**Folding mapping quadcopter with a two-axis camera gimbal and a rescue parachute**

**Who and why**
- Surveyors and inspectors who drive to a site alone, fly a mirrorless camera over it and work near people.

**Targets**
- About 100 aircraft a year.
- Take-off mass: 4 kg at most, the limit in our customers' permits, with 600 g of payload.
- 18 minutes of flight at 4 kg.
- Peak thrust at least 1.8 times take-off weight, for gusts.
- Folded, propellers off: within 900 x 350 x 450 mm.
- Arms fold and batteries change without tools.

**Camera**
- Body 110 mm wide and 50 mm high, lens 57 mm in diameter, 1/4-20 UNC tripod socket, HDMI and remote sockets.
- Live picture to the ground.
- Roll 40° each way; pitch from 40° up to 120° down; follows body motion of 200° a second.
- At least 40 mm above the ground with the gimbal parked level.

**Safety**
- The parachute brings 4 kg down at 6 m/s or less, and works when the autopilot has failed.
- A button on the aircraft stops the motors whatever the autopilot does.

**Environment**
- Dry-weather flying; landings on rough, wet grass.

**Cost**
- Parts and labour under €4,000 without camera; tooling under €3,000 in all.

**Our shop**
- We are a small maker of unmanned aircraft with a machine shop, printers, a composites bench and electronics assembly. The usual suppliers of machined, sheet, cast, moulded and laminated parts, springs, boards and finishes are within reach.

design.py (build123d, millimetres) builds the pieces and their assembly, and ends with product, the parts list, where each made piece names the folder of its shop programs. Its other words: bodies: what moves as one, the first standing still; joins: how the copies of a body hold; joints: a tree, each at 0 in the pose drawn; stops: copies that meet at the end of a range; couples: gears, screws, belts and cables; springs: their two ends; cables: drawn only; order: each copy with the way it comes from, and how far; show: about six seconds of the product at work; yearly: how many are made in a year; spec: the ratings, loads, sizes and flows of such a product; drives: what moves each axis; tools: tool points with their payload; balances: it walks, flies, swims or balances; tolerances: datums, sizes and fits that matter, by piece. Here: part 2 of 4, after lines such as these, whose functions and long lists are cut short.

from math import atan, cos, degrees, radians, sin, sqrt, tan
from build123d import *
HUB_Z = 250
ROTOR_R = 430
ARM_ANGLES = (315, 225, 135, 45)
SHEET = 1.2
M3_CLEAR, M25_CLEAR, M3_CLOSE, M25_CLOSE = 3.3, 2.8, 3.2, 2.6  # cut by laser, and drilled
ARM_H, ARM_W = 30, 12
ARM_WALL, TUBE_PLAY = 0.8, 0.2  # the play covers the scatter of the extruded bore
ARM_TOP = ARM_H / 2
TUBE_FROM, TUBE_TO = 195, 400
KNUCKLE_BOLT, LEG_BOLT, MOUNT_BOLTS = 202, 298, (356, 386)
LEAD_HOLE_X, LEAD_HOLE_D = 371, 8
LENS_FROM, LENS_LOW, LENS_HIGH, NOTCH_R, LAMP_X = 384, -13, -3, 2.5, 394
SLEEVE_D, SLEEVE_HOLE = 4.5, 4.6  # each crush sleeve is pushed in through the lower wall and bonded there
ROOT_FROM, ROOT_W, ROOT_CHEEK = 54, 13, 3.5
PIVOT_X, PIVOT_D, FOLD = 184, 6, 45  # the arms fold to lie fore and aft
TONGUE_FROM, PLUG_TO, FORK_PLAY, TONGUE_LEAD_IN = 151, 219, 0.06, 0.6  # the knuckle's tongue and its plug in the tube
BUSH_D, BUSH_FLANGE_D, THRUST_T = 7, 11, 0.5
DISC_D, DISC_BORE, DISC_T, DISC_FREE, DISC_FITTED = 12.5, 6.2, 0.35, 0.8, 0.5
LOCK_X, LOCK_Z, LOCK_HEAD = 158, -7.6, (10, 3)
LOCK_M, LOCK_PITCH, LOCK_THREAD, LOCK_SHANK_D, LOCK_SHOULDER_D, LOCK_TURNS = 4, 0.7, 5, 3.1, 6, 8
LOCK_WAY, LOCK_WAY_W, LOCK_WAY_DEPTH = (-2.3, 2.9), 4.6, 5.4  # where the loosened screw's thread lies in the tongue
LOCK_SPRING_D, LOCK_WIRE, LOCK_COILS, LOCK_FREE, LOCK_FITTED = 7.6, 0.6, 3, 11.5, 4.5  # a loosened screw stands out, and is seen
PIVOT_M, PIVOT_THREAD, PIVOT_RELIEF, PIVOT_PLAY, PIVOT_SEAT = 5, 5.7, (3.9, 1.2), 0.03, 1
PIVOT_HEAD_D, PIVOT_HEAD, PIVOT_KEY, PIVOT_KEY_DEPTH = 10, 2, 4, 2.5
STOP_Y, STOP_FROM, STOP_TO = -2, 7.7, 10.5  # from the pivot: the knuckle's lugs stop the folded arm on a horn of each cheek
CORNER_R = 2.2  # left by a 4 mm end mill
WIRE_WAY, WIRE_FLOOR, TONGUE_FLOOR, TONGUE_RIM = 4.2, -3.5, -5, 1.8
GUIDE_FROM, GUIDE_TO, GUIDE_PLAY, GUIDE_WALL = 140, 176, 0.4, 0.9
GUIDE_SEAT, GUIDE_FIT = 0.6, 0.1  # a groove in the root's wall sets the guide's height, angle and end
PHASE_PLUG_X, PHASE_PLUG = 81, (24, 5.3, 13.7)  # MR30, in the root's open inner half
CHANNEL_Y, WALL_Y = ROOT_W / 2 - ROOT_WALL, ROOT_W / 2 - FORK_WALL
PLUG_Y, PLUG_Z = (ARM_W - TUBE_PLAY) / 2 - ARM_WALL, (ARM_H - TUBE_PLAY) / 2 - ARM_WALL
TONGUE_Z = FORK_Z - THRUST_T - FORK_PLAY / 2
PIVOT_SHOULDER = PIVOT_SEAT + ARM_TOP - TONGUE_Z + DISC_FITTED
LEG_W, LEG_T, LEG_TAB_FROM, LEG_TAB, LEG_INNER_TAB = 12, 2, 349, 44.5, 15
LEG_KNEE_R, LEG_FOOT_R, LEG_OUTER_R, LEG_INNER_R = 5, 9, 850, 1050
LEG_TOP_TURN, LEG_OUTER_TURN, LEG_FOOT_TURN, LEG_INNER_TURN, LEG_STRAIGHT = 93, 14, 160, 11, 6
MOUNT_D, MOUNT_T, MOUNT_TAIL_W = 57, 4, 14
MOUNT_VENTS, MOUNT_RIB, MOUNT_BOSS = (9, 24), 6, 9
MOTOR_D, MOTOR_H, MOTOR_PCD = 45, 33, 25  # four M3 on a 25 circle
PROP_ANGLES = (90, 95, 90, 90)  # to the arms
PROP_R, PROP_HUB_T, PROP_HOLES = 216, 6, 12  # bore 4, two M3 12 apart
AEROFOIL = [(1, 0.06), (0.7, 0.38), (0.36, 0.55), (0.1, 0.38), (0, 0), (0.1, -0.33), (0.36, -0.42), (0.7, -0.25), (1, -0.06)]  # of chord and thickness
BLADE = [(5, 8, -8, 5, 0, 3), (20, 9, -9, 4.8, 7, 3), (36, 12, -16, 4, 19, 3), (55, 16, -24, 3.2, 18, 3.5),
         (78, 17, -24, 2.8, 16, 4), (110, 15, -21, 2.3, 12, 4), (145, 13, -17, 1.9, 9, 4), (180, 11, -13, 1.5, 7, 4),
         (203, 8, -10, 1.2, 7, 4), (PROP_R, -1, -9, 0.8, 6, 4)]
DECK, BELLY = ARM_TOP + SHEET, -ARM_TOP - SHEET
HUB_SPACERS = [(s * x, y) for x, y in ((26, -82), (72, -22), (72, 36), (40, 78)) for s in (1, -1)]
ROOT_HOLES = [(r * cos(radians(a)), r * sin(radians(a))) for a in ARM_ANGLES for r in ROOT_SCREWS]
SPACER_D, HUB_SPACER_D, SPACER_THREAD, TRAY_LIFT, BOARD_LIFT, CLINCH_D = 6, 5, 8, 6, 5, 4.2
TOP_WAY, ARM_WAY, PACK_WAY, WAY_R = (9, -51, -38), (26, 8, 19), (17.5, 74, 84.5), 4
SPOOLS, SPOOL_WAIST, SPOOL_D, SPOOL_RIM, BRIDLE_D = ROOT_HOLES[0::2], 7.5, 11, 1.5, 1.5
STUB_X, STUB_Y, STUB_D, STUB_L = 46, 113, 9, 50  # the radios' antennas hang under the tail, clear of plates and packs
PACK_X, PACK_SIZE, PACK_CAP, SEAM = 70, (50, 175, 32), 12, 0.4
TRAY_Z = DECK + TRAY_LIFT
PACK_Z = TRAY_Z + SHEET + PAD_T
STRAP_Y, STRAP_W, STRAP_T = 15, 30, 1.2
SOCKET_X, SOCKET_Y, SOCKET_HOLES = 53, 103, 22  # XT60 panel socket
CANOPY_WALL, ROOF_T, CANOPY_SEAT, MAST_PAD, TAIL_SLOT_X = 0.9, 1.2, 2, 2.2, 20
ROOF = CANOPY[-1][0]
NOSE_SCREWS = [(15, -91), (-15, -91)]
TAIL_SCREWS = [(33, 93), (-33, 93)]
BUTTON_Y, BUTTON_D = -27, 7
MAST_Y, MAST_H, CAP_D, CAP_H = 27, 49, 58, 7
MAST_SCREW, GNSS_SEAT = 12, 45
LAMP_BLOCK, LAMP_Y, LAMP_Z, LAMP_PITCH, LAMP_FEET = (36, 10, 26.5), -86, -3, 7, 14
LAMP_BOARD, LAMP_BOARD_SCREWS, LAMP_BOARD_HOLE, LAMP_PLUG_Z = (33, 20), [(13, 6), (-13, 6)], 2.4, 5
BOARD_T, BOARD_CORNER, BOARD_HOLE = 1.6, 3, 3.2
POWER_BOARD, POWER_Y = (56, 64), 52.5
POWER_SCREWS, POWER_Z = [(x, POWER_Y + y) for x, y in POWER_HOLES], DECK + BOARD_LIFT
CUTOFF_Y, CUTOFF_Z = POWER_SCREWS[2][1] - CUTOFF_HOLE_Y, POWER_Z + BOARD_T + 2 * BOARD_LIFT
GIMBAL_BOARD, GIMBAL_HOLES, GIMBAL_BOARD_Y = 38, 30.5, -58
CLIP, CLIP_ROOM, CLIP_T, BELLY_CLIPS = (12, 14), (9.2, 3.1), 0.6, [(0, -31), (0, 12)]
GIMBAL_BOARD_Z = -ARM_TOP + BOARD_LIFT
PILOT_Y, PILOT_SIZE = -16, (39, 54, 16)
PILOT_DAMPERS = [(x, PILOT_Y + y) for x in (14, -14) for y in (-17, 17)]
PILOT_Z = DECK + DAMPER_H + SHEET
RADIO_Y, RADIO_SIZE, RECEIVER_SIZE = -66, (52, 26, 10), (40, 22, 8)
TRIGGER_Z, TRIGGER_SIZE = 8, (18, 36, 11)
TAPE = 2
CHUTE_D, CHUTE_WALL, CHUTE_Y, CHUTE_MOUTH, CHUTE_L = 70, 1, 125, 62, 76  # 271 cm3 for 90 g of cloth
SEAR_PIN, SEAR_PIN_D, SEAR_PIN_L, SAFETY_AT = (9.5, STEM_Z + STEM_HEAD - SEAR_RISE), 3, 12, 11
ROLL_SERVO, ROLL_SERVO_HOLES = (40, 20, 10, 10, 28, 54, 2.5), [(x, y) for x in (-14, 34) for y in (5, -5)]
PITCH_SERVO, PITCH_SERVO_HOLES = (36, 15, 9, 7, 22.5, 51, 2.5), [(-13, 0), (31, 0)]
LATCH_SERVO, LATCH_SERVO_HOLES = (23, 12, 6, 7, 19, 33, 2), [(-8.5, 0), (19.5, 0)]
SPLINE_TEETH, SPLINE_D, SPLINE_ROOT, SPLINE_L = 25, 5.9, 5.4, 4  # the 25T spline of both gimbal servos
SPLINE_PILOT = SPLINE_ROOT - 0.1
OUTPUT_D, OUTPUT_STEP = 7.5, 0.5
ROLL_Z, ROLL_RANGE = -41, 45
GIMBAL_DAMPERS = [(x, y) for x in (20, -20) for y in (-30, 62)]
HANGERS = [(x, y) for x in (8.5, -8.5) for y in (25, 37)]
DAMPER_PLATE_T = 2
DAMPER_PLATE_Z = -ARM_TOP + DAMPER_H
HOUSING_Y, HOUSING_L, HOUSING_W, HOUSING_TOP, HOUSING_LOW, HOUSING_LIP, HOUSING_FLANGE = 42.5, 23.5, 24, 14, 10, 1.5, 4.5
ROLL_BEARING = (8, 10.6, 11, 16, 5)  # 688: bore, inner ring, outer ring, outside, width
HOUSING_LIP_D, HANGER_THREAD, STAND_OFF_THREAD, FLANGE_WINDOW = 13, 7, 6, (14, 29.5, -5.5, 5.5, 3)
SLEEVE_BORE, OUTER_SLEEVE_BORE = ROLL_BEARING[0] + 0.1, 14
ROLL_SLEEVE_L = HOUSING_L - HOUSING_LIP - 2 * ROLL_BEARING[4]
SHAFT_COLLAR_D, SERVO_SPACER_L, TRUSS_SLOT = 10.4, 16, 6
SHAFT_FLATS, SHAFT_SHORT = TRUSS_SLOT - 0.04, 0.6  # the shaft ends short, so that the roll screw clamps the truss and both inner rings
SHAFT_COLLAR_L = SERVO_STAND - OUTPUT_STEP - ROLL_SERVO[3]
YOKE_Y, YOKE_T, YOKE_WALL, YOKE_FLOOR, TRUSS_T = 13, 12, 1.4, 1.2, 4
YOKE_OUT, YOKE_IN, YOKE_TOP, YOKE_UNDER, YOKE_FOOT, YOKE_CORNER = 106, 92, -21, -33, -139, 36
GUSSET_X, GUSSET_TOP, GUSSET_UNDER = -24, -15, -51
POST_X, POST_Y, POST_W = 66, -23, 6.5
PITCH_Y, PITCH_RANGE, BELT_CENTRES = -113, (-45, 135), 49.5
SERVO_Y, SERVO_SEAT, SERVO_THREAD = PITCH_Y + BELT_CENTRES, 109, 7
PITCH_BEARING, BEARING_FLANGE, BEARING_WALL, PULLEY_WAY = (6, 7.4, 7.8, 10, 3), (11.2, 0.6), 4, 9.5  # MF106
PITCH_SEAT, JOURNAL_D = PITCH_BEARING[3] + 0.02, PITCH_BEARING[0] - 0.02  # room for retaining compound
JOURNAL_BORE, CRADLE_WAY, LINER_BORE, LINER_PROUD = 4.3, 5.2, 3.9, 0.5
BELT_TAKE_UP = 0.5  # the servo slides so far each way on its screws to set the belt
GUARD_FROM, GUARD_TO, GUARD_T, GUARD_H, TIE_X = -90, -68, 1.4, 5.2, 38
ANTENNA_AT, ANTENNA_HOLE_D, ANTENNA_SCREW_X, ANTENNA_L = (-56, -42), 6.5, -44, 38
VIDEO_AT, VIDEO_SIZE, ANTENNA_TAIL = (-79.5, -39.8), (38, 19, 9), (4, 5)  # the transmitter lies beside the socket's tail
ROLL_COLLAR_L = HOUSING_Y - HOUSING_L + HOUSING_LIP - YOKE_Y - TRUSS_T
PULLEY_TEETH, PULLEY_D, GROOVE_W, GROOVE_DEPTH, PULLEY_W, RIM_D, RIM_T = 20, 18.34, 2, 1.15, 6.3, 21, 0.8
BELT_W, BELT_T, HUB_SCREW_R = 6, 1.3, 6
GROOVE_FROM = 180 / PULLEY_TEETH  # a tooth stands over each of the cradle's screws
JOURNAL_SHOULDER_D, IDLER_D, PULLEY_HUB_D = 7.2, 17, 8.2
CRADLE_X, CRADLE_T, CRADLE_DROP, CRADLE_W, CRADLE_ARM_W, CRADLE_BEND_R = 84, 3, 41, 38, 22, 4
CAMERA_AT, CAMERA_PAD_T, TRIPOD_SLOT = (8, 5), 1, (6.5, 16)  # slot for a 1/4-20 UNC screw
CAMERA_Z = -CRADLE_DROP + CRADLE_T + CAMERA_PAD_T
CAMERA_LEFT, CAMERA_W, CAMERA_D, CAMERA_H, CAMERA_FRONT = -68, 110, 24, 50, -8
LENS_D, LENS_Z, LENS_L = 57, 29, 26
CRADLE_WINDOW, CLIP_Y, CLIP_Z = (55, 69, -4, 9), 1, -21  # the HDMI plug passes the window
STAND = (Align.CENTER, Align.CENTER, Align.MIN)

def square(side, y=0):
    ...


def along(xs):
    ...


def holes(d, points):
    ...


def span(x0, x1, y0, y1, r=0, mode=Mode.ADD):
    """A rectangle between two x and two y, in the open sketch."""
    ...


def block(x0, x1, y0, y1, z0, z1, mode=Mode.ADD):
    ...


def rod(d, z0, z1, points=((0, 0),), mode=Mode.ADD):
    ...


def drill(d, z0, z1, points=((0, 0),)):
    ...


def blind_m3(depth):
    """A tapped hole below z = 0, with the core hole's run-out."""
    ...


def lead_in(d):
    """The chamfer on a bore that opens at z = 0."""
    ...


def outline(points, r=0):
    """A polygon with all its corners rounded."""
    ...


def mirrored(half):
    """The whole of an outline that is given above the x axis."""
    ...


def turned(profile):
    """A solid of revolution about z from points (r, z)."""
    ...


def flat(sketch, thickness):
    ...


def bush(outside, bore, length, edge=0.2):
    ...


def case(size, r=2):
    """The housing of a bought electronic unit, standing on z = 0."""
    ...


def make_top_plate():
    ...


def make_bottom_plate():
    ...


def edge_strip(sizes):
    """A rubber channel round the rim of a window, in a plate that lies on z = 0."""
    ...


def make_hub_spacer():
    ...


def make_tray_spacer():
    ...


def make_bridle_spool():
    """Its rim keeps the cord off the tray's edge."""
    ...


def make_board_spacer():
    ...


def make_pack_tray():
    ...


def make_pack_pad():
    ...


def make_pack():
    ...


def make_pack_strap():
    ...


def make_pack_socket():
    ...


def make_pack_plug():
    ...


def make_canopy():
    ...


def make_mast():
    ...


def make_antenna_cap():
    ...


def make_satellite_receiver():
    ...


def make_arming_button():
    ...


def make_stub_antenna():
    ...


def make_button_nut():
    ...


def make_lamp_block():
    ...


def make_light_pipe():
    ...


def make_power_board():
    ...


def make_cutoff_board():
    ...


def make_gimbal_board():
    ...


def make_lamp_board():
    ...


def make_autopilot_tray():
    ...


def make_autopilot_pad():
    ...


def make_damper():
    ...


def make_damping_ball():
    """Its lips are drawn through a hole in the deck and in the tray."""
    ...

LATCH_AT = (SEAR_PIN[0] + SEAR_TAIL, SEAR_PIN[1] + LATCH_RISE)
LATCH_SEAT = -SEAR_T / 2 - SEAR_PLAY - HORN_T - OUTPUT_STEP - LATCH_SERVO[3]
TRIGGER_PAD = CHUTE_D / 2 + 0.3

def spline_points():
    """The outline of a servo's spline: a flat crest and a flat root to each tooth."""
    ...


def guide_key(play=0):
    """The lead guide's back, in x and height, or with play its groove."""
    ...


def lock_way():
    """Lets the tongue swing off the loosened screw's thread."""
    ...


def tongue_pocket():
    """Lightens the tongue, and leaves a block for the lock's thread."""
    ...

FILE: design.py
def make_knuckle():
    with BuildPart() as part:
        block(TONGUE_FROM, TUBE_FROM, -ROOT_W / 2, WALL_Y, -TONGUE_Z, TONGUE_Z)
        block(PIVOT_X + STOP_FROM, TUBE_FROM, -ROOT_W / 2, STOP_Y, -ARM_TOP, ARM_TOP)
        block(TUBE_FROM, PLUG_TO, -PLUG_Y, PLUG_Y, -PLUG_Z, PLUG_Z)
        for end in (0, -1):
            chamfer(part.faces().sort_by(Axis.X)[end].edges(), TONGUE_LEAD_IN)
        with BuildSketch(Plane.XZ.offset(-STOP_Y)):
            # The cutter that frees the lugs runs out inside the tube.
            for s in (1, -1):
                span(PIVOT_X, TUBE_FROM + CORNER_R, s * TONGUE_Z, s * (ARM_TOP + 5), CORNER_R)
        extrude(amount=-ROOT_W, mode=Mode.SUBTRACT)
        with BuildSketch(Plane.XZ.offset(-WIRE_FLOOR)):
            span(TONGUE_FROM - 1, PLUG_TO + 1, -WIRE_WAY, WIRE_WAY)
            span(KNUCKLE_BOLT + 4, PLUG_TO + 5, TONGUE_RIM - PLUG_Z, PLUG_Z - TONGUE_RIM, CORNER_R)
        extrude(amount=-ROOT_W, mode=Mode.SUBTRACT)
        with BuildSketch(Plane.XZ.offset(-TONGUE_FLOOR)):
            add(tongue_pocket())
        extrude(amount=-ROOT_W, mode=Mode.SUBTRACT)
        drill(PIVOT_M, -TONGUE_Z, TONGUE_Z, [(PIVOT_X, 0)])
        for s in (1, -1):
            drill(PIVOT_D, s * (TONGUE_Z - PIVOT_SEAT), s * TONGUE_Z, [(PIVOT_X, 0)])
        drill(M3_CLOSE, -ARM_TOP, ARM_TOP, [(KNUCKLE_BOLT, 0)])
        with BuildSketch(Plane.XZ.offset(-WALL_Y)):
            add(lock_way())
        extrude(amount=LOCK_WAY_DEPTH, mode=Mode.SUBTRACT)
        with Locations(Plane.XZ):
            drill(LOCK_M, 0, ROOT_W / 2, [(LOCK_X, LOCK_Z)])
    return part.part


def make_pivot_screw():
    r, head, neck, relief = (PIVOT_D - PIVOT_PLAY) / 2, PIVOT_HEAD_D / 2, PIVOT_RELIEF[0] / 2, PIVOT_RELIEF[1]
    top, thread = PIVOT_SHOULDER + PIVOT_HEAD, PIVOT_M / 2
    with BuildPart() as part:
        add(turned([(0, -PIVOT_THREAD), (thread - 0.5, -PIVOT_THREAD), (thread, 0.5 - PIVOT_THREAD), (thread, -relief), (neck, -relief), (neck, 0),
                    (r - 0.1, 0), (r, 0.1), (r, PIVOT_SHOULDER), (head, PIVOT_SHOULDER), (head, top - 0.6), (head - 0.6, top), (0, top)]))
        with BuildSketch(Plane.XY.offset(top)):
            RegularPolygon(PIVOT_KEY / 2, 6, major_radius=False)
        extrude(amount=-PIVOT_KEY_DEPTH, mode=Mode.SUBTRACT)
        drill(PIVOT_KEY, top - PIVOT_KEY_DEPTH - 0.5, top)
    return part.part


def make_pivot_bush():
    """z = 0 is the flange's face on the cheek."""
    bore, r = PIVOT_D / 2, BUSH_D / 2
    return turned([(bore, -THRUST_T), (BUSH_FLANGE_D / 2, -THRUST_T), (BUSH_FLANGE_D / 2, 0), (r, 0), (r, ROOT_CHEEK - 0.5), (r - 0.2, ROOT_CHEEK), (bore, ROOT_CHEEK)])


def make_disc_spring():
    """At its free height, which reaches into the pivot screw's head."""
    bore, r = DISC_BORE / 2, DISC_D / 2
    return turned([(bore, DISC_FREE - DISC_T), (r, 0), (r, DISC_T), (bore, DISC_FREE)])


def make_lead_guide():
    """Keeps the leads on the root's wall as far as the pivot, where the closing tongue cannot pinch them; its back is keyed into the wall."""
    z, face = WIRE_WAY - GUIDE_PLAY, WIRE_FLOOR + GUIDE_PLAY + 0.2
    with BuildPart() as part:
        with BuildSketch(Plane.YZ.offset(GUIDE_FROM)):
            span(face, WALL_Y - GUIDE_FIT, -z, z)
        extrude(amount=GUIDE_TO - GUIDE_FROM)
        fillet(part.edges().filter_by(Axis.X).group_by(Axis.Y)[0], 1)
        with BuildSketch(Plane.XZ.offset(GUIDE_FIT - WALL_Y)):
            add(guide_key())
        extrude(amount=-GUIDE_SEAT - GUIDE_FIT)
        with BuildSketch(Plane.YZ.offset(GUIDE_FROM)):
            span(face + GUIDE_WALL, WALL_Y - GUIDE_FIT - GUIDE_WALL, GUIDE_WALL - z, z - GUIDE_WALL, 1)
        extrude(amount=GUIDE_TO - GUIDE_FROM, mode=Mode.SUBTRACT)
    return part.part


def make_phase_plug():
    with BuildPart() as part:
        Box(*PHASE_PLUG)
        chamfer(part.edges().filter_by(Axis.X).group_by(Axis.Z)[-1], 1.3)
    return part.part


def make_lock_screw():
    """z = 0 is the shoulder that bears on the root's wall."""
    head, top, shoulder, shank, r = LOCK_HEAD[0] / 2, LOCK_FITTED + LOCK_HEAD[1], LOCK_SHOULDER_D / 2, LOCK_SHANK_D / 2, LOCK_M / 2
    return turned([(0, -ROOT_W), (r - 0.5, -ROOT_W), (r, 0.5 - ROOT_W), (r, LOCK_THREAD - ROOT_W), (shank, LOCK_THREAD - ROOT_W), (shank, 0), (shoulder, 0),
                   (shoulder, LOCK_FITTED), (head - 0.3, LOCK_FITTED), (head, LOCK_FITTED + 0.3), (head, top - 0.3), (head - 0.3, top), (0, top)])


def make_lock_spring():
    return bush(LOCK_SPRING_D, LOCK_SPRING_D - 2 * LOCK_WIRE, LOCK_FITTED, 0)


def make_arm_tube():
    with BuildPart() as part:
        with BuildSketch(Plane.YZ.offset(TUBE_FROM)):
            RectangleRounded(ARM_W, ARM_H, ARM_WALL)
            Rectangle(ARM_W - 2 * ARM_WALL, ARM_H - 2 * ARM_WALL, mode=Mode.SUBTRACT)
        extrude(amount=TUBE_TO - TUBE_FROM)
        drill(M3_CLOSE, -ARM_TOP, ARM_TOP, [(x, 0) for x in (KNUCKLE_BOLT, LEG_BOLT, *MOUNT_BOLTS)])
        drill(SLEEVE_HOLE, -ARM_TOP, 0, along([LEG_BOLT, *MOUNT_BOLTS]))
        drill(LEAD_HOLE_D, 0, ARM_TOP, [(LEAD_HOLE_X, 0)])
        with BuildSketch(Plane.XZ):
            span(LENS_FROM, TUBE_TO + 5, LENS_LOW, LENS_HIGH, NOTCH_R)
        extrude(amount=ARM_W, both=True, mode=Mode.SUBTRACT)
    return part.part


def make_crush_sleeve():
    return bush(SLEEVE_D, M3_CLOSE, ARM_H - ARM_WALL, 0)


def make_arm_lens():
    inside, top = ARM_W / 2 - ARM_WALL - TUBE_PLAY, LENS_HIGH - 0.15
    with BuildPart() as part:
        block(LENS_FROM - 2, TUBE_TO, -inside, inside, ARM_WALL - ARM_TOP + TUBE_PLAY, top)
        block(TUBE_TO, TUBE_TO + 1, -ARM_W / 2, ARM_W / 2, -ARM_TOP, top)
        with BuildSketch(Plane.XZ):
            span(LENS_FROM + 0.15, TUBE_TO + 5, LENS_LOW + 0.15, top, NOTCH_R - 0.1)
            span(TUBE_TO, TUBE_TO + 6, -ARM_TOP, 0, mode=Mode.SUBTRACT)
        extrude(amount=ARM_W / 2, both=True)
        drill(SLEEVE_D + 0.3, -ARM_TOP, 0, [(MOUNT_BOLTS[1], 0)])
        drill(3.3, top - 5, 0, [(LAMP_X, 0)])
    return part.part


def make_arm_cap():
    inside = ARM_W / 2 - ARM_WALL - TUBE_PLAY
    with BuildPart() as part:
        block(TUBE_TO, TUBE_TO + 1, -ARM_W / 2, ARM_W / 2, LENS_HIGH, ARM_TOP - 0.1)
        block(TUBE_TO - 3, TUBE_TO, -inside, inside, LENS_HIGH, ARM_TOP - ARM_WALL - TUBE_PLAY)
    return part.part


def make_lamp():
    with BuildPart() as part:
        add(turned([(0, 0), (1.9, 0), (1.9, 1), (1.5, 1), (1.5, 3.7), (1, 4.8), (0, 5.2)]))
        block(-1.5, 1.5, -0.25, 0.25, -4, 0)
    return part.part


def leg_path():
    """The leg as (straight, angle, radius) moves along x from its outer tab; a positive angle turns up."""
    def moves(down, up):
        knee = 360 - LEG_TOP_TURN - LEG_OUTER_TURN - LEG_FOOT_TURN + LEG_INNER_TURN
        return [(LEG_TAB, -LEG_TOP_TURN, LEG_KNEE_R), (LEG_STRAIGHT, -LEG_OUTER_TURN, LEG_OUTER_R), (down, -LEG_FOOT_TURN, LEG_FOOT_R),
                (up, LEG_INNER_TURN, LEG_INNER_R), (LEG_STRAIGHT, 180 - knee, LEG_KNEE_R), (LEG_INNER_TAB, 0, 0)]

    def drop(steps):
        z = heading = 0
        for straight, angle, r in steps:
            z += straight * sin(radians(heading)) + (r if angle > 0 else -r) * (cos(radians(heading)) - cos(radians(heading + angle)))
            heading += angle
        return -z

    slant = LEG_TOP_TURN + LEG_OUTER_TURN
    to_floor = HUB_Z - ARM_TOP - LEG_T - LEG_FOOT_R * (1 + cos(radians(slant)))
    down = (to_floor - drop(moves(0, 0)[:2])) / sin(radians(slant))
    return moves(down, drop(moves(down, 0)) / sin(radians(360 - slant - LEG_FOOT_TURN)))


def make_leg():
    here, way = Vector(LEG_TAB_FROM, -ARM_TOP - LEG_T / 2), Vector(1, 0)
    with BuildLine() as path:
        for straight, angle, r in leg_path():
            here = Line(here, here + way * straight) @ 1
            if angle:
                arc = JernArc(here, way, r, angle)
                here, way = arc @ 1, arc % 1
    with BuildPart() as part:
        with BuildSketch(Plane.YZ.offset(LEG_TAB_FROM)):
            with Locations((0, -ARM_TOP - LEG_T / 2)):
                Rectangle(LEG_W, LEG_T)
        sweep(path=Plane.XZ * path.wire())
        drill(M3_CLEAR, -ARM_TOP - LEG_T, -ARM_TOP, along([LEG_BOLT, *MOUNT_BOLTS]))
    return part.part


MOTOR_SCREWS = square(MOTOR_PCD / sqrt(2))


def make_motor_plate():
    with BuildSketch() as vents:  # cooling air for the windings; the side toward the arm stays whole
        Circle(MOUNT_VENTS[1])
        holes(2 * MOUNT_VENTS[0], [(0, 0)])
        holes(MOUNT_BOSS, MOTOR_SCREWS)
        for angle in (45, -45):
            Rectangle(MOUNT_D, MOUNT_RIB, rotation=angle, mode=Mode.SUBTRACT)
        Polygon((0, 0), (-MOUNT_D, MOUNT_D), (-MOUNT_D, -MOUNT_D), align=None, mode=Mode.SUBTRACT)
        fillet([v for v in vents.vertices() if Vector(v).length > MOUNT_VENTS[1] - 1], 2)
    with BuildSketch() as plan:
        Circle(MOUNT_D / 2)
        tail, w = MOUNT_BOLTS[0] - ROTOR_R - 6, MOUNT_TAIL_W / 2
        add(outline(mirrored([(tail, ARM_W / 2), (LEAD_HOLE_X - ROTOR_R, w), (0, w)]), 4))
        fillet([v for v in plan.vertices() if -MOUNT_D / 2 < v.X < -10 and abs(v.Y) > 1], 12)
        holes(M3_CLEAR, MOTOR_SCREWS + [(x - ROTOR_R, 0) for x in MOUNT_BOLTS])
        holes(LEAD_HOLE_D, [(LEAD_HOLE_X - ROTOR_R, 0)])
        holes(11, [(0, 0)])
        add(vents.sketch, mode=Mode.SUBTRACT)
    return flat(plan.sketch, MOUNT_T)


def make_grommet():
    r, grip = LEAD_HOLE_D / 2, MOUNT_T + ARM_WALL
    return turned([(3.2, 1.2), (4.8, 1.2), (5.3, 0), (r, 0), (r, -grip), (r + 0.4, -grip), (r - 0.4, -grip - 1), (3.2, -grip - 1)])


def make_motor_base():
    with BuildPart() as part:
        add(turned([(4.5, 0), (17, 0), (17, 3), (21.5, 5), (21.5, 8), (19.5, 8), (19.5, 6), (6.5, 6), (6.5, 24), (4.5, 24)]))
        drill(3, 0, 6, MOTOR_SCREWS)
        with PolarLocations(13, 4):
            Cylinder(3, 6, align=STAND, mode=Mode.SUBTRACT)
    return part.part


def make_motor_stator():
    # 18 wound teeth
    with BuildPart() as part:
        rod(22, 10, 22)
        with Locations((0, 0, 16)), PolarLocations(0, 18):
            block(10, 20, -1, 1, -6, 6)
            block(12.4, 19, -2, 2, -8.5, 8)
        drill(13, 0, MOTOR_H)
    return part.part


def make_motor_bearing():
    return bush(9, 4.05, 4, 0)


def make_motor_ring():
    with BuildPart() as part:
        rod(MOTOR_D, 9, 23)
        drill(MOTOR_D - 2, 9, 23)
        with Locations((0, 0, 16)), PolarLocations(21.1, 24):
            Box(1.4, 4.2, 12)
    return part.part


def make_motor_bell():
    r = MOTOR_D / 2
    with BuildPart() as part:
        add(turned([(0, 25), (9, 25), (10, 29.5), (r - 2, 24.6), (r - 2, 23), (r, 23), (r, 25), (10, MOTOR_H - 1), (9.5, MOTOR_H), (0, MOTOR_H)]))
        with BuildSketch(Plane.XY.offset(24)):
            with PolarLocations(0, 6):
                add(outline([(10.8, -2.8), (19, -7.2), (20.5, 0), (19, 7.2), (10.8, 2.8)], 1.2))
        extrude(amount=10, mode=Mode.SUBTRACT)
        rod(4, -1, MOTOR_H + PROP_HUB_T - 1)
        rod(7, -0.1, 0.5)  # the shaft's clip
        rod(5.6, 24, 25)
        drill(3, 26, MOTOR_H, [(PROP_HOLES / 2, 0), (-PROP_HOLES / 2, 0)])
    return part.part


def blade_section(r, lead, trail, thick, pitch, height, hand):
    chord, slope = lead - trail, tan(radians(pitch))
    points = [(r, hand * (lead - back * chord), height + (lead - back * chord) * slope + up * thick) for back, up in AEROFOIL]
    skin = Edge.make_spline(points, parameters=list(range(len(points))))
    return Face(Wire([skin, Edge.make_line(points[-1], points[0])]))


def propeller(hand):
    """hand 1 lifts when it turns anticlockwise, seen from above."""
    with BuildPart() as blade:
        loft([blade_section(*station, hand) for station in BLADE])
    with BuildPart() as part:
        with BuildSketch():
            SlotOverall(26, 20)
        extrude(amount=PROP_HUB_T)
        with PolarLocations(0, 2):
            add(blade.part)
        drill(4.05, 0, PROP_HUB_T)
        drill(3.1, 0, PROP_HUB_T, [(PROP_HOLES / 2, 0), (-PROP_HOLES / 2, 0)])
    return part.part


def make_propeller_clamp():
    with BuildSketch() as plan:
        SlotOverall(22, 13)
        holes(M3_CLEAR, [(PROP_HOLES / 2, 0), (-PROP_HOLES / 2, 0)])
    return flat(plan.sketch, SHEET)


# Gimbal, fixed part: in the roll unit z runs forward from the housing's back, y is up

def make_damper_plate():
    (x, front), (_, rear) = GIMBAL_DAMPERS[:2]
    with BuildSketch() as plan:
        span(-13, 13, front, rear)
        with Locations((0, front), (0, rear)):
            SlotOverall(2 * x + 11, 11)
        fillet([v for v in plan.vertices() if abs(abs(v.X) - 13) < 0.01], 6)
        span(-7, 7, front + 5, 19, 5, Mode.SUBTRACT)
        span(-7, 7, 43, rear - 4, 5, Mode.SUBTRACT)
        holes(M3_CLEAR, GIMBAL_DAMPERS + HANGERS)
    return flat(plan.sketch, DAMPER_PLATE_T)


HANGER_L = DAMPER_PLATE_Z - ROLL_Z - HOUSING_TOP


def stand_off(length):
    """A hexagon stand-off on z = 0, with its M3 stud downward."""
    with BuildPart() as part:
        with BuildSketch():
            RegularPolygon(2.5, 6, major_radius=False)
        extrude(amount=length)
        rod(3, -STAND_OFF_THREAD, 0)
        drill(3, length - STAND_OFF_THREAD - 2, length)
    return part.part


def servo_flange():
    xs = [x for x, _ in ROLL_SERVO_HOLES]
    span(min(xs) - 4, max(xs) + 4, -9, 9, 3)


def make_roll_housing():
    """Both bearings slide in from the back, and are shut in between the lip and the cover."""
    w = HOUSING_W / 2
    body = outline([(-w, HOUSING_TOP), (-w, 6 - HOUSING_LOW), (6 - w, -HOUSING_LOW), (w - 6, -HOUSING_LOW), (w, 6 - HOUSING_LOW), (w, HOUSING_TOP)], 1)
    with BuildPart() as part:
        with BuildSketch():
            add(body)
            servo_flange()
            span(*FLANGE_WINDOW, Mode.SUBTRACT)
        extrude(amount=HOUSING_FLANGE)
        fillet([e for e in part.edges().filter_by(Axis.Z) if abs(abs(e.center().X) - w) + abs(e.center().Y - 9) < 0.01], 2.1)
        extrude(body, HOUSING_L)
        drill(ROLL_BEARING[3], 0, HOUSING_L - HOUSING_LIP)
        drill(HOUSING_LIP_D, 0, HOUSING_L)
        with Locations(Plane.YX):
            lead_in(ROLL_BEARING[3])
        drill(3, 0, HOUSING_FLANGE, ROLL_SERVO_HOLES)
        with Locations(*[Plane((x, HOUSING_TOP, HOUSING_Y - y), z_dir=(0, 1, 0)) for x, y in HANGERS]):
            blind_m3(HANGER_THREAD)
    return part.part


def make_bearing_cover():
    with BuildSketch() as plan:
        servo_flange()
        Circle(HOUSING_LOW)
        span(*FLANGE_WINDOW, Mode.SUBTRACT)
        holes(HOUSING_LIP_D, [(0, 0)])
        holes(M3_CLEAR, ROLL_SERVO_HOLES)
    return flat(plan.sketch, SHEET)


SHAFT_L = HOUSING_Y - YOKE_Y - SHAFT_SHORT
FLATS_FROM = SHAFT_L - TRUSS_T


def make_roll_shaft():
    r, collar = ROLL_BEARING[0] / 2, SHAFT_COLLAR_D / 2
    with BuildPart() as part:
        add(turned([(0, -SHAFT_COLLAR_L), (collar - 0.3, -SHAFT_COLLAR_L), (collar, 0.3 - SHAFT_COLLAR_L), (collar, 0), (r, 0),
                    (r, SHAFT_L - 0.4), (r - 0.4, SHAFT_L), (0, SHAFT_L)]))
        for s in (1, -1):
            block(-r, r, s * SHAFT_FLATS / 2, s * collar, FLATS_FROM, SHAFT_L, Mode.SUBTRACT)
        with BuildSketch(Plane.XY.offset(-SHAFT_COLLAR_L)):
            add(outline(spline_points()))
        extrude(amount=SPLINE_L + 0.3, mode=Mode.SUBTRACT)
        drill(SPLINE_PILOT, -SHAFT_COLLAR_L, SPLINE_L + 1 - SHAFT_COLLAR_L)
        drill(M3_CLOSE, -SHAFT_COLLAR_L, SHAFT_L)
    return part.part


def make_inner_sleeve():
    return bush(SHAFT_COLLAR_D, SLEEVE_BORE, ROLL_SLEEVE_L)


def make_outer_sleeve():
    return bush(ROLL_BEARING[3] - 0.1, OUTER_SLEEVE_BORE, ROLL_SLEEVE_L)


def make_roll_collar():
    return bush(SHAFT_COLLAR_D, SLEEVE_BORE, ROLL_COLLAR_L)


# Gimbal, rolling part

BRACE_FROM, BRACE_TO = (0, -3.5), (POST_X - 1, POST_Y + 1)  # the lower edge of a brace
BRACE_SLOPE = (BRACE_TO[1] - BRACE_FROM[1]) / BRACE_TO[0]


def truss_slot():
    with BuildSketch() as slot:
        RectangleRounded(ROLL_BEARING[0] + 0.05, TRUSS_SLOT, 1.1)
    return slot.sketch


def make_roll_truss():
    post = POST_X + POST_W / 2
    with BuildSketch() as plan:
        for s in (1, -1):
            Polygon((0, 0), (s * post, 4), (s * post, POST_Y), (s * BRACE_TO[0], BRACE_TO[1]), BRACE_FROM, align=None)
        fillet([v for v in plan.vertices() if v.Y > 3], 4)
        Circle(9)
        with Locations((POST_X, POST_Y), (-POST_X, POST_Y)):
            Circle(4.5)
        for s in (1, -1):
            add(outline([(s * 12, -4), (s * (post - POST_W), -1), (s * (post - POST_W), POST_Y + 5.5)], 0.9), mode=Mode.SUBTRACT)
        holes(3, [(POST_X, POST_Y), (-POST_X, POST_Y)])
        add(truss_slot(), mode=Mode.SUBTRACT)
    return flat(plan.sketch, TRUSS_T)


def make_cable_tie():
    """Round a brace, which lies along x under z = 0, and the leads on its back."""
    with BuildPart() as part:
        with BuildSketch(Plane.YZ):
            span(-1.3, 4.7, -TRUSS_T - 3.1, 1, 1)
            span(-0.3, 3.7, -TRUSS_T - 2.1, 0, mode=Mode.SUBTRACT)
        extrude(amount=1.25, both=True)
        block(-2.1, 2.1, 3.9, 7.1, -4.2, 0)
    return part.part


SERVO_SCREW_YS = [SERVO_Y - x for x, _ in PITCH_SERVO_HOLES]
SERVO_NOTCH = (SERVO_Y + PITCH_SERVO[2] + BELT_TAKE_UP + 0.3, SERVO_Y + PITCH_SERVO[2] - PITCH_SERVO[0] - BELT_TAKE_UP - 0.3)
NOTCH_X = SERVO_SEAT - PITCH_SERVO[3] - OUTPUT_STEP


def yoke_outline():
    with BuildSketch() as plan:
        Polygon((-YOKE_OUT, YOKE_FOOT), (-YOKE_IN, YOKE_FOOT), (-YOKE_IN, GUSSET_UNDER), (GUSSET_X, GUSSET_UNDER), (GUSSET_X, YOKE_UNDER),
                (YOKE_IN, YOKE_UNDER), (YOKE_IN, YOKE_FOOT), (YOKE_OUT, YOKE_FOOT), (YOKE_OUT, YOKE_TOP), (-44, YOKE_TOP),
                (-58, GUSSET_TOP), (-YOKE_OUT, GUSSET_TOP), align=None)
        fillet([v for v in plan.vertices() if abs(v.X) == YOKE_OUT and v.Y > YOKE_UNDER], YOKE_CORNER)
        fillet([v for v in plan.vertices() if v.X == YOKE_IN and v.Y == YOKE_UNDER], 19)
        fillet([v for v in plan.vertices() if v.Y in (YOKE_FOOT, GUSSET_UNDER, YOKE_UNDER) and v.X in (GUSSET_X, -YOKE_IN, YOKE_IN, YOKE_OUT)
                or v.Y == YOKE_FOOT], 2)
        with Locations((POST_X, POST_Y)):
            Circle(4.5)
        span(NOTCH_X - 2, SERVO_SEAT, SERVO_SCREW_YS[0] + 4.5, SERVO_SCREW_YS[1] - 4.5, 1.5)
        span(NOTCH_X, SERVO_SEAT + 5, *SERVO_NOTCH, 0.6, Mode.SUBTRACT)
    return plan.sketch


def yoke_pockets():
    # The channels in the yoke's back, which lighten it and house the video transmitter and the cradle's leads
    with BuildSketch() as plan:
        add(offset(yoke_outline(), -YOKE_WALL, mode=Mode.PRIVATE))
        span(-YOKE_IN - BEARING_WALL, YOKE_IN + BEARING_WALL, PITCH_Y - 8, PITCH_Y + 8, 1.5, Mode.SUBTRACT)
        span(80, 120, SERVO_Y - 6.5, SERVO_SCREW_YS[0] + 3.5, mode=Mode.SUBTRACT)
        span(NOTCH_X - YOKE_WALL, 120, SERVO_SCREW_YS[1] - 4.5, SERVO_Y, mode=Mode.SUBTRACT)
        for s in (1, -1):
            span(s * POST_X - 4, s * POST_X + 4, POST_Y - 3.5, 0, 3, Mode.SUBTRACT)
        span(ANTENNA_SCREW_X - 3.5, ANTENNA_SCREW_X + 3.5, GUSSET_UNDER - 5, ANTENNA_AT[1] + 3.5, 3, Mode.SUBTRACT)
        offset(amount=-2.1)
        offset(amount=2.1)
    return plan.sketch


def make_yoke():
    with BuildPart() as part:
        extrude(yoke_outline(), YOKE_T)
        extrude(yoke_pockets(), YOKE_T - YOKE_FLOOR, mode=Mode.SUBTRACT)
        drill(M3_CLOSE, 0, YOKE_T, [(POST_X, POST_Y), (-POST_X, POST_Y)])
        drill(ANTENNA_HOLE_D, 0, YOKE_T, [ANTENNA_AT])
        drill(3, 0, YOKE_T, [(ANTENNA_SCREW_X, ANTENNA_AT[1])])
        across = lambda y, x: Plane((x, y, YOKE_T / 2), z_dir=(1 if x > 0 else -1, 0, 0))
        for s in (1, -1):
            with Locations(across(PITCH_Y, s * YOKE_IN)):
                drill(PITCH_SEAT, 0, YOKE_OUT - YOKE_IN)
                with Locations(Plane.YX):
                    lead_in(PITCH_SEAT)
        with Locations(across(SERVO_Y, YOKE_IN)):
            drill(PULLEY_WAY, -1, 12)
        with Locations(*[across(y, SERVO_SEAT) for y in SERVO_SCREW_YS]):
            blind_m3(SERVO_THREAD)
    return part.part


def pulley_teeth(z0):
    with BuildSketch(Plane.XY.offset(z0)) as teeth:
        Circle(PULLEY_D / 2)
        with PolarLocations(PULLEY_D / 2 - GROOVE_DEPTH + 1.5, PULLEY_TEETH, GROOVE_FROM):
            SlotOverall(3, GROOVE_W, mode=Mode.SUBTRACT)
    return teeth.sketch

HUB_SCREWS = [(0, HUB_SCREW_R), (0, -HUB_SCREW_R)]
HUB_W = PULLEY_W + RIM_T
JOURNAL_FROM = YOKE_IN - BEARING_FLANGE[1] - CRADLE_X
JOURNAL_TO = JOURNAL_FROM + PITCH_BEARING[4] - 0.1


def pitch_journal():
    """The hollow stub that runs in a pitch bearing; z = 0 is the cradle's side."""
    r, shoulder = JOURNAL_D / 2, JOURNAL_SHOULDER_D / 2
    add(turned([(0, HUB_W), (shoulder, HUB_W), (shoulder, JOURNAL_FROM), (r, JOURNAL_FROM), (r, JOURNAL_TO - 0.3), (r - 0.3, JOURNAL_TO), (0, JOURNAL_TO)]))
    drill(JOURNAL_BORE, 0, JOURNAL_TO)
    with Locations(Plane.YX):
        lead_in(JOURNAL_BORE)
    drill(2.5, 0, HUB_W, HUB_SCREWS)


def make_pitch_pulley():
    with BuildPart() as part:
        extrude(pulley_teeth(0), PULLEY_W)
        rod(RIM_D, PULLEY_W, HUB_W)
        pitch_journal()
    return part.part


def make_journal_liner():
    with BuildPart() as part:
        rod(JOURNAL_BORE, -CRADLE_T - LINER_PROUD, JOURNAL_TO + LINER_PROUD)
        drill(LINER_BORE, -CRADLE_T - LINER_PROUD, JOURNAL_TO + LINER_PROUD)
    return part.part


def make_pitch_idler():
    with BuildPart() as part:
        rod(IDLER_D, 0, HUB_W)
        pitch_journal()
    return part.part


SERVO_PULLEY_FROM, SERVO_PULLEY_TO, SERVO_PULLEY_SEAT = 0.2, NOTCH_X - CRADLE_X, 3.5
PULLEY_SCREW_D, PULLEY_SCREW_HEAD_D = 2.7, 5


def make_servo_pulley():
    with BuildPart() as part:
        extrude(pulley_teeth(SERVO_PULLEY_FROM), PULLEY_W - SERVO_PULLEY_FROM)
        rod(RIM_D, PULLEY_W, HUB_W)
        rod(PULLEY_HUB_D, HUB_W, SERVO_PULLEY_TO)
        with BuildSketch(Plane.XY.offset(SERVO_PULLEY_TO)):
            add(outline(spline_points()))
        extrude(amount=-SPLINE_L - 0.3, mode=Mode.SUBTRACT)
        drill(SPLINE_PILOT, SERVO_PULLEY_TO - SPLINE_L - 1, SERVO_PULLEY_TO)
        drill(PULLEY_SCREW_HEAD_D, 0, SERVO_PULLEY_SEAT)
        drill(PULLEY_SCREW_D, 0, SERVO_PULLEY_TO)
    return part.part


def make_belt():
    with BuildSketch() as plan:
        with Locations((0, BELT_CENTRES / 2)):
            SlotCenterToCenter(BELT_CENTRES, PULLEY_D + 2 * BELT_T, rotation=90)
            SlotCenterToCenter(BELT_CENTRES, PULLEY_D, rotation=90, mode=Mode.SUBTRACT)
    return flat(plan.sketch, BELT_W)


def make_belt_guard():
    """Fences the leads off the belt's rear run, and grips them on the yoke's right leg."""
    outer = NOTCH_X - 1
    with BuildPart() as part:
        block(YOKE_IN, outer, GUARD_FROM, GUARD_TO, -GUARD_T, 0)
        block(YOKE_IN, YOKE_IN + GUARD_T, GUARD_FROM, GUARD_TO, -GUARD_H, 0)
        block(YOKE_IN, outer, GUARD_TO - 8, GUARD_TO, -GUARD_H, 0)
        block(YOKE_IN + GUARD_T, outer - GUARD_T, GUARD_TO - 8, GUARD_TO, GUARD_T - GUARD_H, -GUARD_T, Mode.SUBTRACT)
        block(YOKE_IN + GUARD_T, YOKE_IN + GUARD_T + 1.8, GUARD_TO - 8, GUARD_TO, -GUARD_H, -GUARD_T, Mode.SUBTRACT)
        with BuildSketch():
            span(YOKE_IN + YOKE_WALL + 0.2, NOTCH_X - YOKE_WALL - 0.2, GUARD_FROM + 2, GUARD_TO - 4, 2)
        extrude(amount=2)
    return part.part


def make_antenna_base():
    with BuildPart() as part:
        with BuildSketch():
            span(-10, 17, -5, 5, 2.5)
            holes(M3_CLOSE, [(ANTENNA_SCREW_X - ANTENNA_AT[0], 0)])
        extrude(amount=1.6)
        rod(6.3, -YOKE_FLOOR, 0)
        rod(ANTENNA_TAIL[0], -YOKE_FLOOR - ANTENNA_TAIL[1], 0)  # the ferrule of its pigtail
        block(-3.5, 3.5, -3.5, 5, 1.6, 8)
        drill(3.5, 7.2, 8)  # the elbow's cap
    return part.part


def make_video_antenna():
    return turned([(0, 0), (1.8, 0), (1.8, ANTENNA_L - 15), (0, ANTENNA_L - 15)])


def make_antenna_tip():
    return turned([(0, 0), (2.6, 0), (2.6, 5), (1.2, 10), (0, 10)])


# Gimbal, pitching part

CRADLE_FLAT_X = CRADLE_X - CRADLE_T - CRADLE_BEND_R


def cradle_base():
    end = CRADLE_FLAT_X - 3
    with BuildSketch() as plan:
        Polygon(*mirrored([(-CRADLE_FLAT_X, CRADLE_ARM_W / 2), (-end, CRADLE_ARM_W / 2), (-58, CRADLE_W / 2), (58, CRADLE_W / 2),
                           (end, CRADLE_ARM_W / 2), (CRADLE_FLAT_X, CRADLE_ARM_W / 2)]), align=None)
        fillet([v for v in plan.vertices() if abs(v.Y) == CRADLE_W / 2], 40)
        with Locations(CAMERA_AT):
            SlotOverall(TRIPOD_SLOT[1], TRIPOD_SLOT[0], rotation=90, mode=Mode.SUBTRACT)
        span(-57, -26, -6, 12, 6, Mode.SUBTRACT)  # under the camera
        span(*CRADLE_WINDOW, 4, Mode.SUBTRACT)
    return plan.sketch


def make_cradle():
    bend_z = CRADLE_T + CRADLE_BEND_R - CRADLE_DROP
    with BuildPart() as side:
        with BuildSketch(Plane.YZ.offset(CRADLE_X - CRADLE_T)):
            span(-CRADLE_ARM_W / 2, CRADLE_ARM_W / 2, bend_z, 0)
            Circle(CRADLE_ARM_W / 2)
            holes(M25_CLEAR, HUB_SCREWS)
            holes(CRADLE_WAY, [(0, 0)])
        extrude(amount=CRADLE_T)
        with BuildSketch(Plane.XZ):
            with Locations((CRADLE_FLAT_X, bend_z)):
                Circle(CRADLE_BEND_R + CRADLE_T)
                Circle(CRADLE_BEND_R, mode=Mode.SUBTRACT)
            span(CRADLE_FLAT_X, CRADLE_X, -CRADLE_DROP, bend_z, mode=Mode.INTERSECT)
        extrude(amount=CRADLE_ARM_W / 2, both=True)
    with BuildPart() as part:
        with BuildSketch(Plane.XY.offset(-CRADLE_DROP)):
            add(cradle_base())
        extrude(amount=CRADLE_T)
        with PolarLocations(0, 2):
            add(side.part)
    return part.part


def make_camera_pad():
    with BuildSketch() as plan:
        span(-14, 34, -11, 11, 3)
        SlotOverall(TRIPOD_SLOT[1], TRIPOD_SLOT[0], rotation=90, mode=Mode.SUBTRACT)
    return flat(plan.sketch, CAMERA_PAD_T)


def make_lead_clip():
    """The leads lie along x."""
    w, roof = CLIP_ROOM[0] / 2, CLIP_T + CLIP_ROOM[1]
    with BuildPart() as part:
        Box(*CLIP, CLIP_T, align=STAND)
        block(-3, 3, -w - 0.8, w + 0.8, 0, roof + CLIP_T)
        block(-3, 3, -w, w, CLIP_T, roof, Mode.SUBTRACT)
        block(-3, 3, -w - 0.8, -w, CLIP_T, CLIP_T + 1.2, Mode.SUBTRACT)
    return part.part


def lens_barrel():
    r = LENS_D / 2
    return turned([(0, -16), (r, -16), (r, 6), (r - 0.7, 6), (r - 0.7, 7), (r, 7), (r, LENS_L - 7), (r - 2, LENS_L - 4), (r - 5, LENS_L - 4),
                   (r - 5, LENS_L - 2), (20, LENS_L - 2), (20, LENS_L - 1), (18, LENS_L - 1), (17, LENS_L - 2), (15, LENS_L - 2), (13, LENS_L - 4), (0, LENS_L - 4)])


def make_camera():
    """The origin is the tripod socket, under the lens axis."""
    right, back = CAMERA_LEFT + CAMERA_W, CAMERA_FRONT + CAMERA_D
    with BuildPart() as part:
        with BuildSketch() as plan:
            span(CAMERA_LEFT, right, CAMERA_FRONT, back, 4)
            span(CAMERA_LEFT, CAMERA_LEFT + 25, CAMERA_FRONT - 11, back, 6)
        extrude(amount=CAMERA_H)
        chamfer(part.faces().sort_by(Axis.Z)[-1].edges(), 1.2)
        # The seam under the top cover
        with BuildSketch(Plane.XY.offset(CAMERA_H - 4)):
            span(CAMERA_LEFT - 1, right + 1, CAMERA_FRONT - 12, back + 1)
            add(offset(plan.sketch, -SEAM, mode=Mode.PRIVATE), mode=Mode.SUBTRACT)
        extrude(amount=SEAM, both=True, mode=Mode.SUBTRACT)
        with Locations(Plane((0, CAMERA_FRONT, LENS_Z), z_dir=(0, -1, 0))):
            add(lens_barrel())
        block(-36, 34, back, back + 1.5, 5, CAMERA_H - 6)  # screen
        block(CAMERA_LEFT - 4, CAMERA_LEFT, -1, 1, 35, 45)
        block(right - 5, right - 2, 0, 6, CAMERA_H - 1, CAMERA_H + 5)
        rod(13, CAMERA_H, CAMERA_H + 1.5, [(CAMERA_LEFT + 13, CAMERA_FRONT - 1)])
        rod(7, CAMERA_H, CAMERA_H + 3, [(CAMERA_LEFT + 13, CAMERA_FRONT - 1)])
        rod(12, CAMERA_H, CAMERA_H + 2, [(CAMERA_LEFT + 24, 8)])
        drill(6.35, 0, 6.5)
    return part.part


def make_lens_ring():
    return bush(47, 41, 2, 0.4)


def make_lens_glass():
    return turned([(0, 0), (12, 0), (12, 0.8), (8, 2), (4, 2.6), (0, 2.8)])


def make_camera_screw():
    with BuildPart() as part:
        rod(16, 0, 3.5)
        rod(6.35, -8.5, 0)
        block(-8, 8, -0.9, 0.9, 2, 3.5, Mode.SUBTRACT)
    return part.part


# Standard parts

def make_button_screw(d, length):
    head, high = {2.5: (4.7, 1.4), 3: (5.7, 1.65)}[d]
    with BuildPart() as part:
        add(turned([(0, -length), (0.38 * d, -length), (d / 2, 0.12 * d - length), (d / 2, 0), (head / 2, 0), (head / 2, 0.15 * high),
                    (0.455 * head, 0.4 * high), (0.36 * head, 0.75 * high), (0.22 * head, high), (0, high)]))
        with BuildSketch(Plane.XY.offset(high)):
            RegularPolygon(0.33 * d, 6, major_radius=False)
        extrude(amount=-0.65 * high, mode=Mode.SUBTRACT)
    return part.part


def make_pan_screw(d, length, head, high, point):
    return turned([(0, -length), (0.1 * d if point > 1 else 0.38 * d, -length), (d / 2, point - length), (d / 2, 0), (head / 2, 0),
                   (head / 2, 0.5 * high), (0.32 * head, high), (0, high)])


def make_cap_screw(d, length):
    r, head = d / 2, {2.5: 2.25, 3: 2.75}[d]
    with BuildPart() as part:
        add(turned([(0, -length), (0.38 * d, -length), (r, 0.12 * d - length), (r, 0), (head, 0), (head, 0.9 * d), (head - 0.1 * d, d), (0, d)]))
        with BuildSketch(Plane.XY.offset(d)):
            RegularPolygon(r - 0.25, 6, major_radius=False)
        extrude(amount=-r, mode=Mode.SUBTRACT)
    return part.part


def make_flanged_ring():
    _, _, bore, outside, width = PITCH_BEARING
    with BuildPart() as part:
        add(bush(outside, bore, width, 0.15))
        add(bush(BEARING_FLANGE[0], bore, BEARING_FLANGE[1], 0))
    return part.part


def make_lock_nut(d):
    flats, hexagon, high = {2.5: (5, 2, 2.75), 3: (5.5, 2.4, 4)}[d]
    with BuildPart() as part:
        with BuildSketch():
            RegularPolygon(flats / 2, 6, major_radius=False)
        extrude(amount=hexagon)
        add(turned([(0, hexagon), (0.47 * flats, hexagon), (0.4 * flats, high), (0, high)]))
        drill(d, 0, high)
    return part.part


def make_clinch_nut():
    return turned([(1.5, -0.9), (CLINCH_D / 2, -0.9), (CLINCH_D / 2, 0), (3.15, 0), (3.15, 1.5), (1.5, 1.5)])


def make_insert():
    return turned([(1.5, -4), (2, -4), (2, 0), (1.5, 0)])


def make_pin(d, length):
    r, edge = d / 2, d / 10
    return turned([(0, 0), (r - edge, 0), (r, edge), (r, length - edge), (r - edge, length), (0, length)])


# Places

OVER = Rot(180, 0, 0)
HUB = Pos(0, 0, HUB_Z)
ARMS = [HUB * Rot(0, 0, a) for a in ARM_ANGLES]
ROOTS = [arm * OVER if k % 2 == 0 else arm for k, arm in enumerate(ARMS)]  # turned over, so that each arm folds toward the centre line
LOCKS = [root * Pos(LOCK_X, ROOT_W / 2, LOCK_Z) * Rot(-90, 0, 0) for root in ROOTS]
MOTORS = [arm * Pos(ROTOR_R, 0, ARM_TOP + MOUNT_T) for arm in ARMS]
BELLS = [motor * Rot(0, 0, a) for motor, a in zip(MOTORS, PROP_ANGLES)]
PROPS = [bell * Pos(0, 0, MOTOR_H) for bell in BELLS]
PACKS = [HUB * Pos(PACK_X, 0, 0), HUB * Pos(-PACK_X, 0, 0) * Rot(0, 0, 180)]
SOCKETS = [HUB * Pos(s * SOCKET_X, SOCKET_Y, ARM_TOP) for s in (1, -1)]
FORWARD, ACROSS = Rot(90, 0, 0), Location(Plane.YZ)
CHUTE = HUB * Pos(0, CHUTE_Y, 0)
LATCH = CHUTE * Pos(LATCH_SEAT, *LATCH_AT) * ACROSS * Rot(0, 0, 180)
HORN = LATCH * Pos(0, 0, LATCH_SERVO[3] + OUTPUT_STEP)
SAFETY = CHUTE * Pos(0, SEAR_PIN[0] + SAFETY_AT, SEAR_PIN[1])
STUBS = [HUB * Pos(s * STUB_X, STUB_Y, BELLY) for s in (1, -1)]
LAMPS = HUB * Pos(0, LAMP_Y, 0)
LAMP_BOARD_AT = LAMPS * Pos(0, LAMP_BLOCK[1] / 2 + BOARD_T, 0) * FORWARD
MAST = HUB * Pos(0, MAST_Y, ROOF)
HOUSING = HUB * Pos(0, HOUSING_Y, ROLL_Z) * FORWARD
YOKE = HUB * Pos(0, YOKE_Y, ROLL_Z) * FORWARD
CRADLE = HUB * Pos(0, YOKE_Y - YOKE_T / 2, ROLL_Z + PITCH_Y)
SIDES = [CRADLE * Rot(0, 0, a) * Pos(CRADLE_X, 0, 0) * Rot(0, 90, 0) * Rot(0, 0, 90) for a in (0, 180)]
SERVO_AXIS = SIDES[0] * Pos(0, BELT_CENTRES, 0)
PITCH_SERVO_AT = SERVO_AXIS * Pos(0, 0, SERVO_SEAT - CRADLE_X) * Rot(0, 0, -90) * OVER
ANTENNA = YOKE * Pos(*ANTENNA_AT, YOKE_T)
WHIP = ANTENNA * Pos(0, 5, 5) * Rot(-90, 0, 0)
CAMERA = CRADLE * Pos(*CAMERA_AT, CAMERA_Z)
LENS = CAMERA * Pos(0, CAMERA_FRONT, LENS_Z) * FORWARD
TIES = [YOKE * Pos(s * TIE_X, BRACE_FROM[1] + TIE_X * BRACE_SLOPE, 0) * Rot(0, 0, s * degrees(atan(BRACE_SLOPE))) for s in (1, -1)]


def each(places, points, z=0, turn=Rot(0, 0, 0)):
    """Every point (x, y), at height z, in each of the places."""
    return [place * Pos(x, y, z) * turn for place in places for x, y in points]


def copies(part, places):
    return [place * part for place in places]


if __name__ == "__main__":
    m3 = {length: make_button_screw(3, length) for length in (5, 6, 8, 10, 12, 14, 16, 25, 35)}
    m25 = {length: make_button_screw(2.5, length) for length in (5, 8, 16, 18)}
    long_screw, lock_nut, panel_nut, clinch_nut = make_cap_screw(3, 40), make_lock_nut(3), make_button_nut(), make_clinch_nut()
    tapping_29, tapping_22 = make_pan_screw(2.9, 9.5, 5.5, 2.4, 2.3), make_pan_screw(2.2, 6.5, 4.2, 1.8, 1.8)
    cover_sides = [root * FORWARD for root in ROOTS]
    pivots = [root * Pos(PIVOT_X, 0, 0) * turn for root in ROOTS for turn in (Rot(0, 0, 0), OVER)]
    roll_bearings = [HOUSING * Pos(0, 0, z) for z in (ROLL_BEARING[4] + ROLL_SLEEVE_L, 0)]
    pitch_bearings = [side * Pos(0, 0, JOURNAL_FROM) for side in SIDES]
    lens, lamp, lamps = make_arm_lens(), make_lamp(), each(ARMS, along([LAMP_X]), LENS_HIGH + 0.85, OVER)
    gimbal_holes = square(GIMBAL_HOLES, GIMBAL_BOARD_Y)
    stacked = [place for n in (2, 1) for place in each([HUB], POWER_SCREWS[2:], CUTOFF_Z - n * BOARD_LIFT)]
    stack_tops = each([HUB], POWER_SCREWS[:2], POWER_Z + BOARD_T) + each([HUB], POWER_SCREWS[2:], CUTOFF_Z + BOARD_T)
    stub = make_stub_antenna()
    clips = [CRADLE * Pos(CRADLE_X - CRADLE_T, CLIP_Y, CLIP_Z) * Rot(0, -90, 0), *each([HUB], BELLY_CLIPS, BELLY, OVER * Rot(0, 0, 90))]
    assembly = Compound(children=[
        HUB * Pos(0, 0, BELLY) * make_bottom_plate(),  # Bottom plate-1
        HUB * Pos(0, 0, ARM_TOP) * make_top_plate(),  # Top plate-1
        HUB * Pos(0, 0, ARM_TOP) * edge_strip(TOP_WAY),  # Top edge strip-1
        HUB * Pos(0, 0, ARM_TOP) * edge_strip(ARM_WAY),  # Arm lead strip-1
        HUB * Pos(0, 0, ARM_TOP) * edge_strip(PACK_WAY),  # Pack lead strip-1
        *copies(make_hub_spacer(), each([HUB], HUB_SPACERS, -ARM_TOP)),  # Hub spacer
        *copies(m3[6], each([HUB], HUB_SPACERS, BELLY, OVER) + each([HUB], HUB_SPACERS, DECK)),  # Spacer screw
        *copies(m3[6], each([HUB], ROOT_HOLES, BELLY, OVER)),  # Root screw
        *copies(clinch_nut, each([HUB], NOSE_SCREWS + TAIL_SCREWS, ARM_TOP, OVER)),  # Clinch nut
        *copies(make_bridle_spool(), each([HUB], SPOOLS, DECK)),  # Bridle spool
        *copies(make_tray_spacer(), each([HUB], ROOT_HOLES[1::2], DECK)),  # Tray spacer
        *copies(make_pack_tray(), each(PACKS, [(0, 0)], TRAY_Z)),  # Pack tray
        *copies(m3[14], each([HUB], ROOT_HOLES, TRAY_Z + SHEET)),  # Tray screw
        *copies(make_pack_pad(), each(PACKS, [(0, 0)], TRAY_Z + SHEET)),  # Pack pad
        *copies(make_pack(), each(PACKS, [(0, 0)], PACK_Z)),  # Pack
        *copies(make_pack_strap(), [Pos(0, STRAP_Y, TRAY_Z) * pack for pack in PACKS]),  # Pack strap
        *copies(make_pack_socket(), SOCKETS),  # Pack socket
        *copies(m25[5], each(SOCKETS, along([SOCKET_HOLES / 2, -SOCKET_HOLES / 2]), SHEET)),  # Socket screw
        *copies(make_pack_plug(), each(SOCKETS, [(0, 0)], SHEET + 1)),  # Pack plug
        HUB * make_canopy(),  # Canopy-1
        *copies(m3[6], each([HUB], NOSE_SCREWS + TAIL_SCREWS, DECK + CANOPY_SEAT)),  # Canopy screw
        MAST * make_mast(),  # Mast-1
        *copies(tapping_29, each([MAST], [(0, MAST_SCREW), (0, -MAST_SCREW)], -MAST_PAD, OVER)),  # Mast screw
        MAST * Pos(0, 0, GNSS_SEAT) * make_satellite_receiver(),  # Satellite receiver-1
        MAST * Pos(0, 0, MAST_H) * make_antenna_cap(),  # Antenna cap-1
        HUB * Pos(0, BUTTON_Y, ROOF) * make_arming_button(),  # Arming button-1
        HUB * Pos(0, BUTTON_Y, ROOF - ROOF_T) * OVER * panel_nut,  # Button nut-1
        LAMPS * make_lamp_block(),  # Lamp block-1
        *copies(tapping_29, each([LAMPS], along([LAMP_FEET, -LAMP_FEET]), BELLY, OVER)),  # Lamp block screw
        *copies(make_light_pipe(), each([LAMPS * FORWARD], [(k * LAMP_PITCH, LAMP_Z) for k in (-1, 0, 1)], LAMP_BLOCK[1] / 2)),  # Light pipe
        LAMP_BOARD_AT * make_lamp_board(),  # Lamp board-1
        *copies(tapping_22, each([LAMP_BOARD_AT], LAMP_BOARD_SCREWS, 0, OVER)),  # Lamp board screw
        HUB * Pos(0, POWER_Y, POWER_Z) * Rot(0, 0, 180) * make_power_board(),  # Power board-1
        HUB * Pos(0, CUTOFF_Y, CUTOFF_Z) * make_cutoff_board(),  # Cutoff board-1
        HUB * Pos(0, GIMBAL_BOARD_Y, GIMBAL_BOARD_Z) * make_gimbal_board(),  # Gimbal board-1
        *copies(make_board_spacer(), each([HUB], POWER_SCREWS, DECK) + each([HUB], gimbal_holes, -ARM_TOP) + stacked),  # Board spacer
        *copies(m3[14], each([HUB], POWER_SCREWS[:2], ARM_TOP, OVER) + each([HUB], gimbal_holes, BELLY, OVER)),  # Board screw
        *copies(m3[25], each([HUB], POWER_SCREWS[2:], ARM_TOP, OVER)),  # Stack screw
        *copies(lock_nut, stack_tops + each([HUB], gimbal_holes, GIMBAL_BOARD_Z + BOARD_T)),  # Board nut
        *copies(make_damping_ball(), each([HUB], PILOT_DAMPERS, DECK)),  # Damping ball
        *copies(make_damper(), each([HUB], GIMBAL_DAMPERS, -ARM_TOP)),  # Damper
        *copies(m3[5], each([HUB], GIMBAL_DAMPERS, BELLY, OVER)),  # Damper foot screw
        *copies(m3[5], each([HUB], GIMBAL_DAMPERS, DAMPER_PLATE_Z + DAMPER_PLATE_T)),  # Damper top screw
        HUB * Pos(0, PILOT_Y, PILOT_Z - SHEET) * make_autopilot_tray(),  # Autopilot tray-1
        HUB * Pos(0, PILOT_Y, PILOT_Z) * make_autopilot_pad(),  # Autopilot pad-1
        HUB * Pos(0, PILOT_Y, PILOT_Z + TAPE) * case(PILOT_SIZE, 4),  # Autopilot-1
        HUB * Pos(0, RADIO_Y, DECK) * case(RADIO_SIZE),  # Telemetry radio-1
        HUB * Pos(0, RADIO_Y, DECK + RADIO_SIZE[2]) * case(RECEIVER_SIZE),  # Control receiver-1
        STUBS[0] * stub,  # Telemetry antenna-1
        STUBS[1] * stub,  # Control antenna-1
        *copies(panel_nut, each(STUBS, [(0, 0)], SHEET)),  # Antenna nut
        CHUTE * Pos(0, TRIGGER_PAD, TRIGGER_Z) * Rot(-90, 0, 0) * case(TRIGGER_SIZE),  # Parachute trigger-1
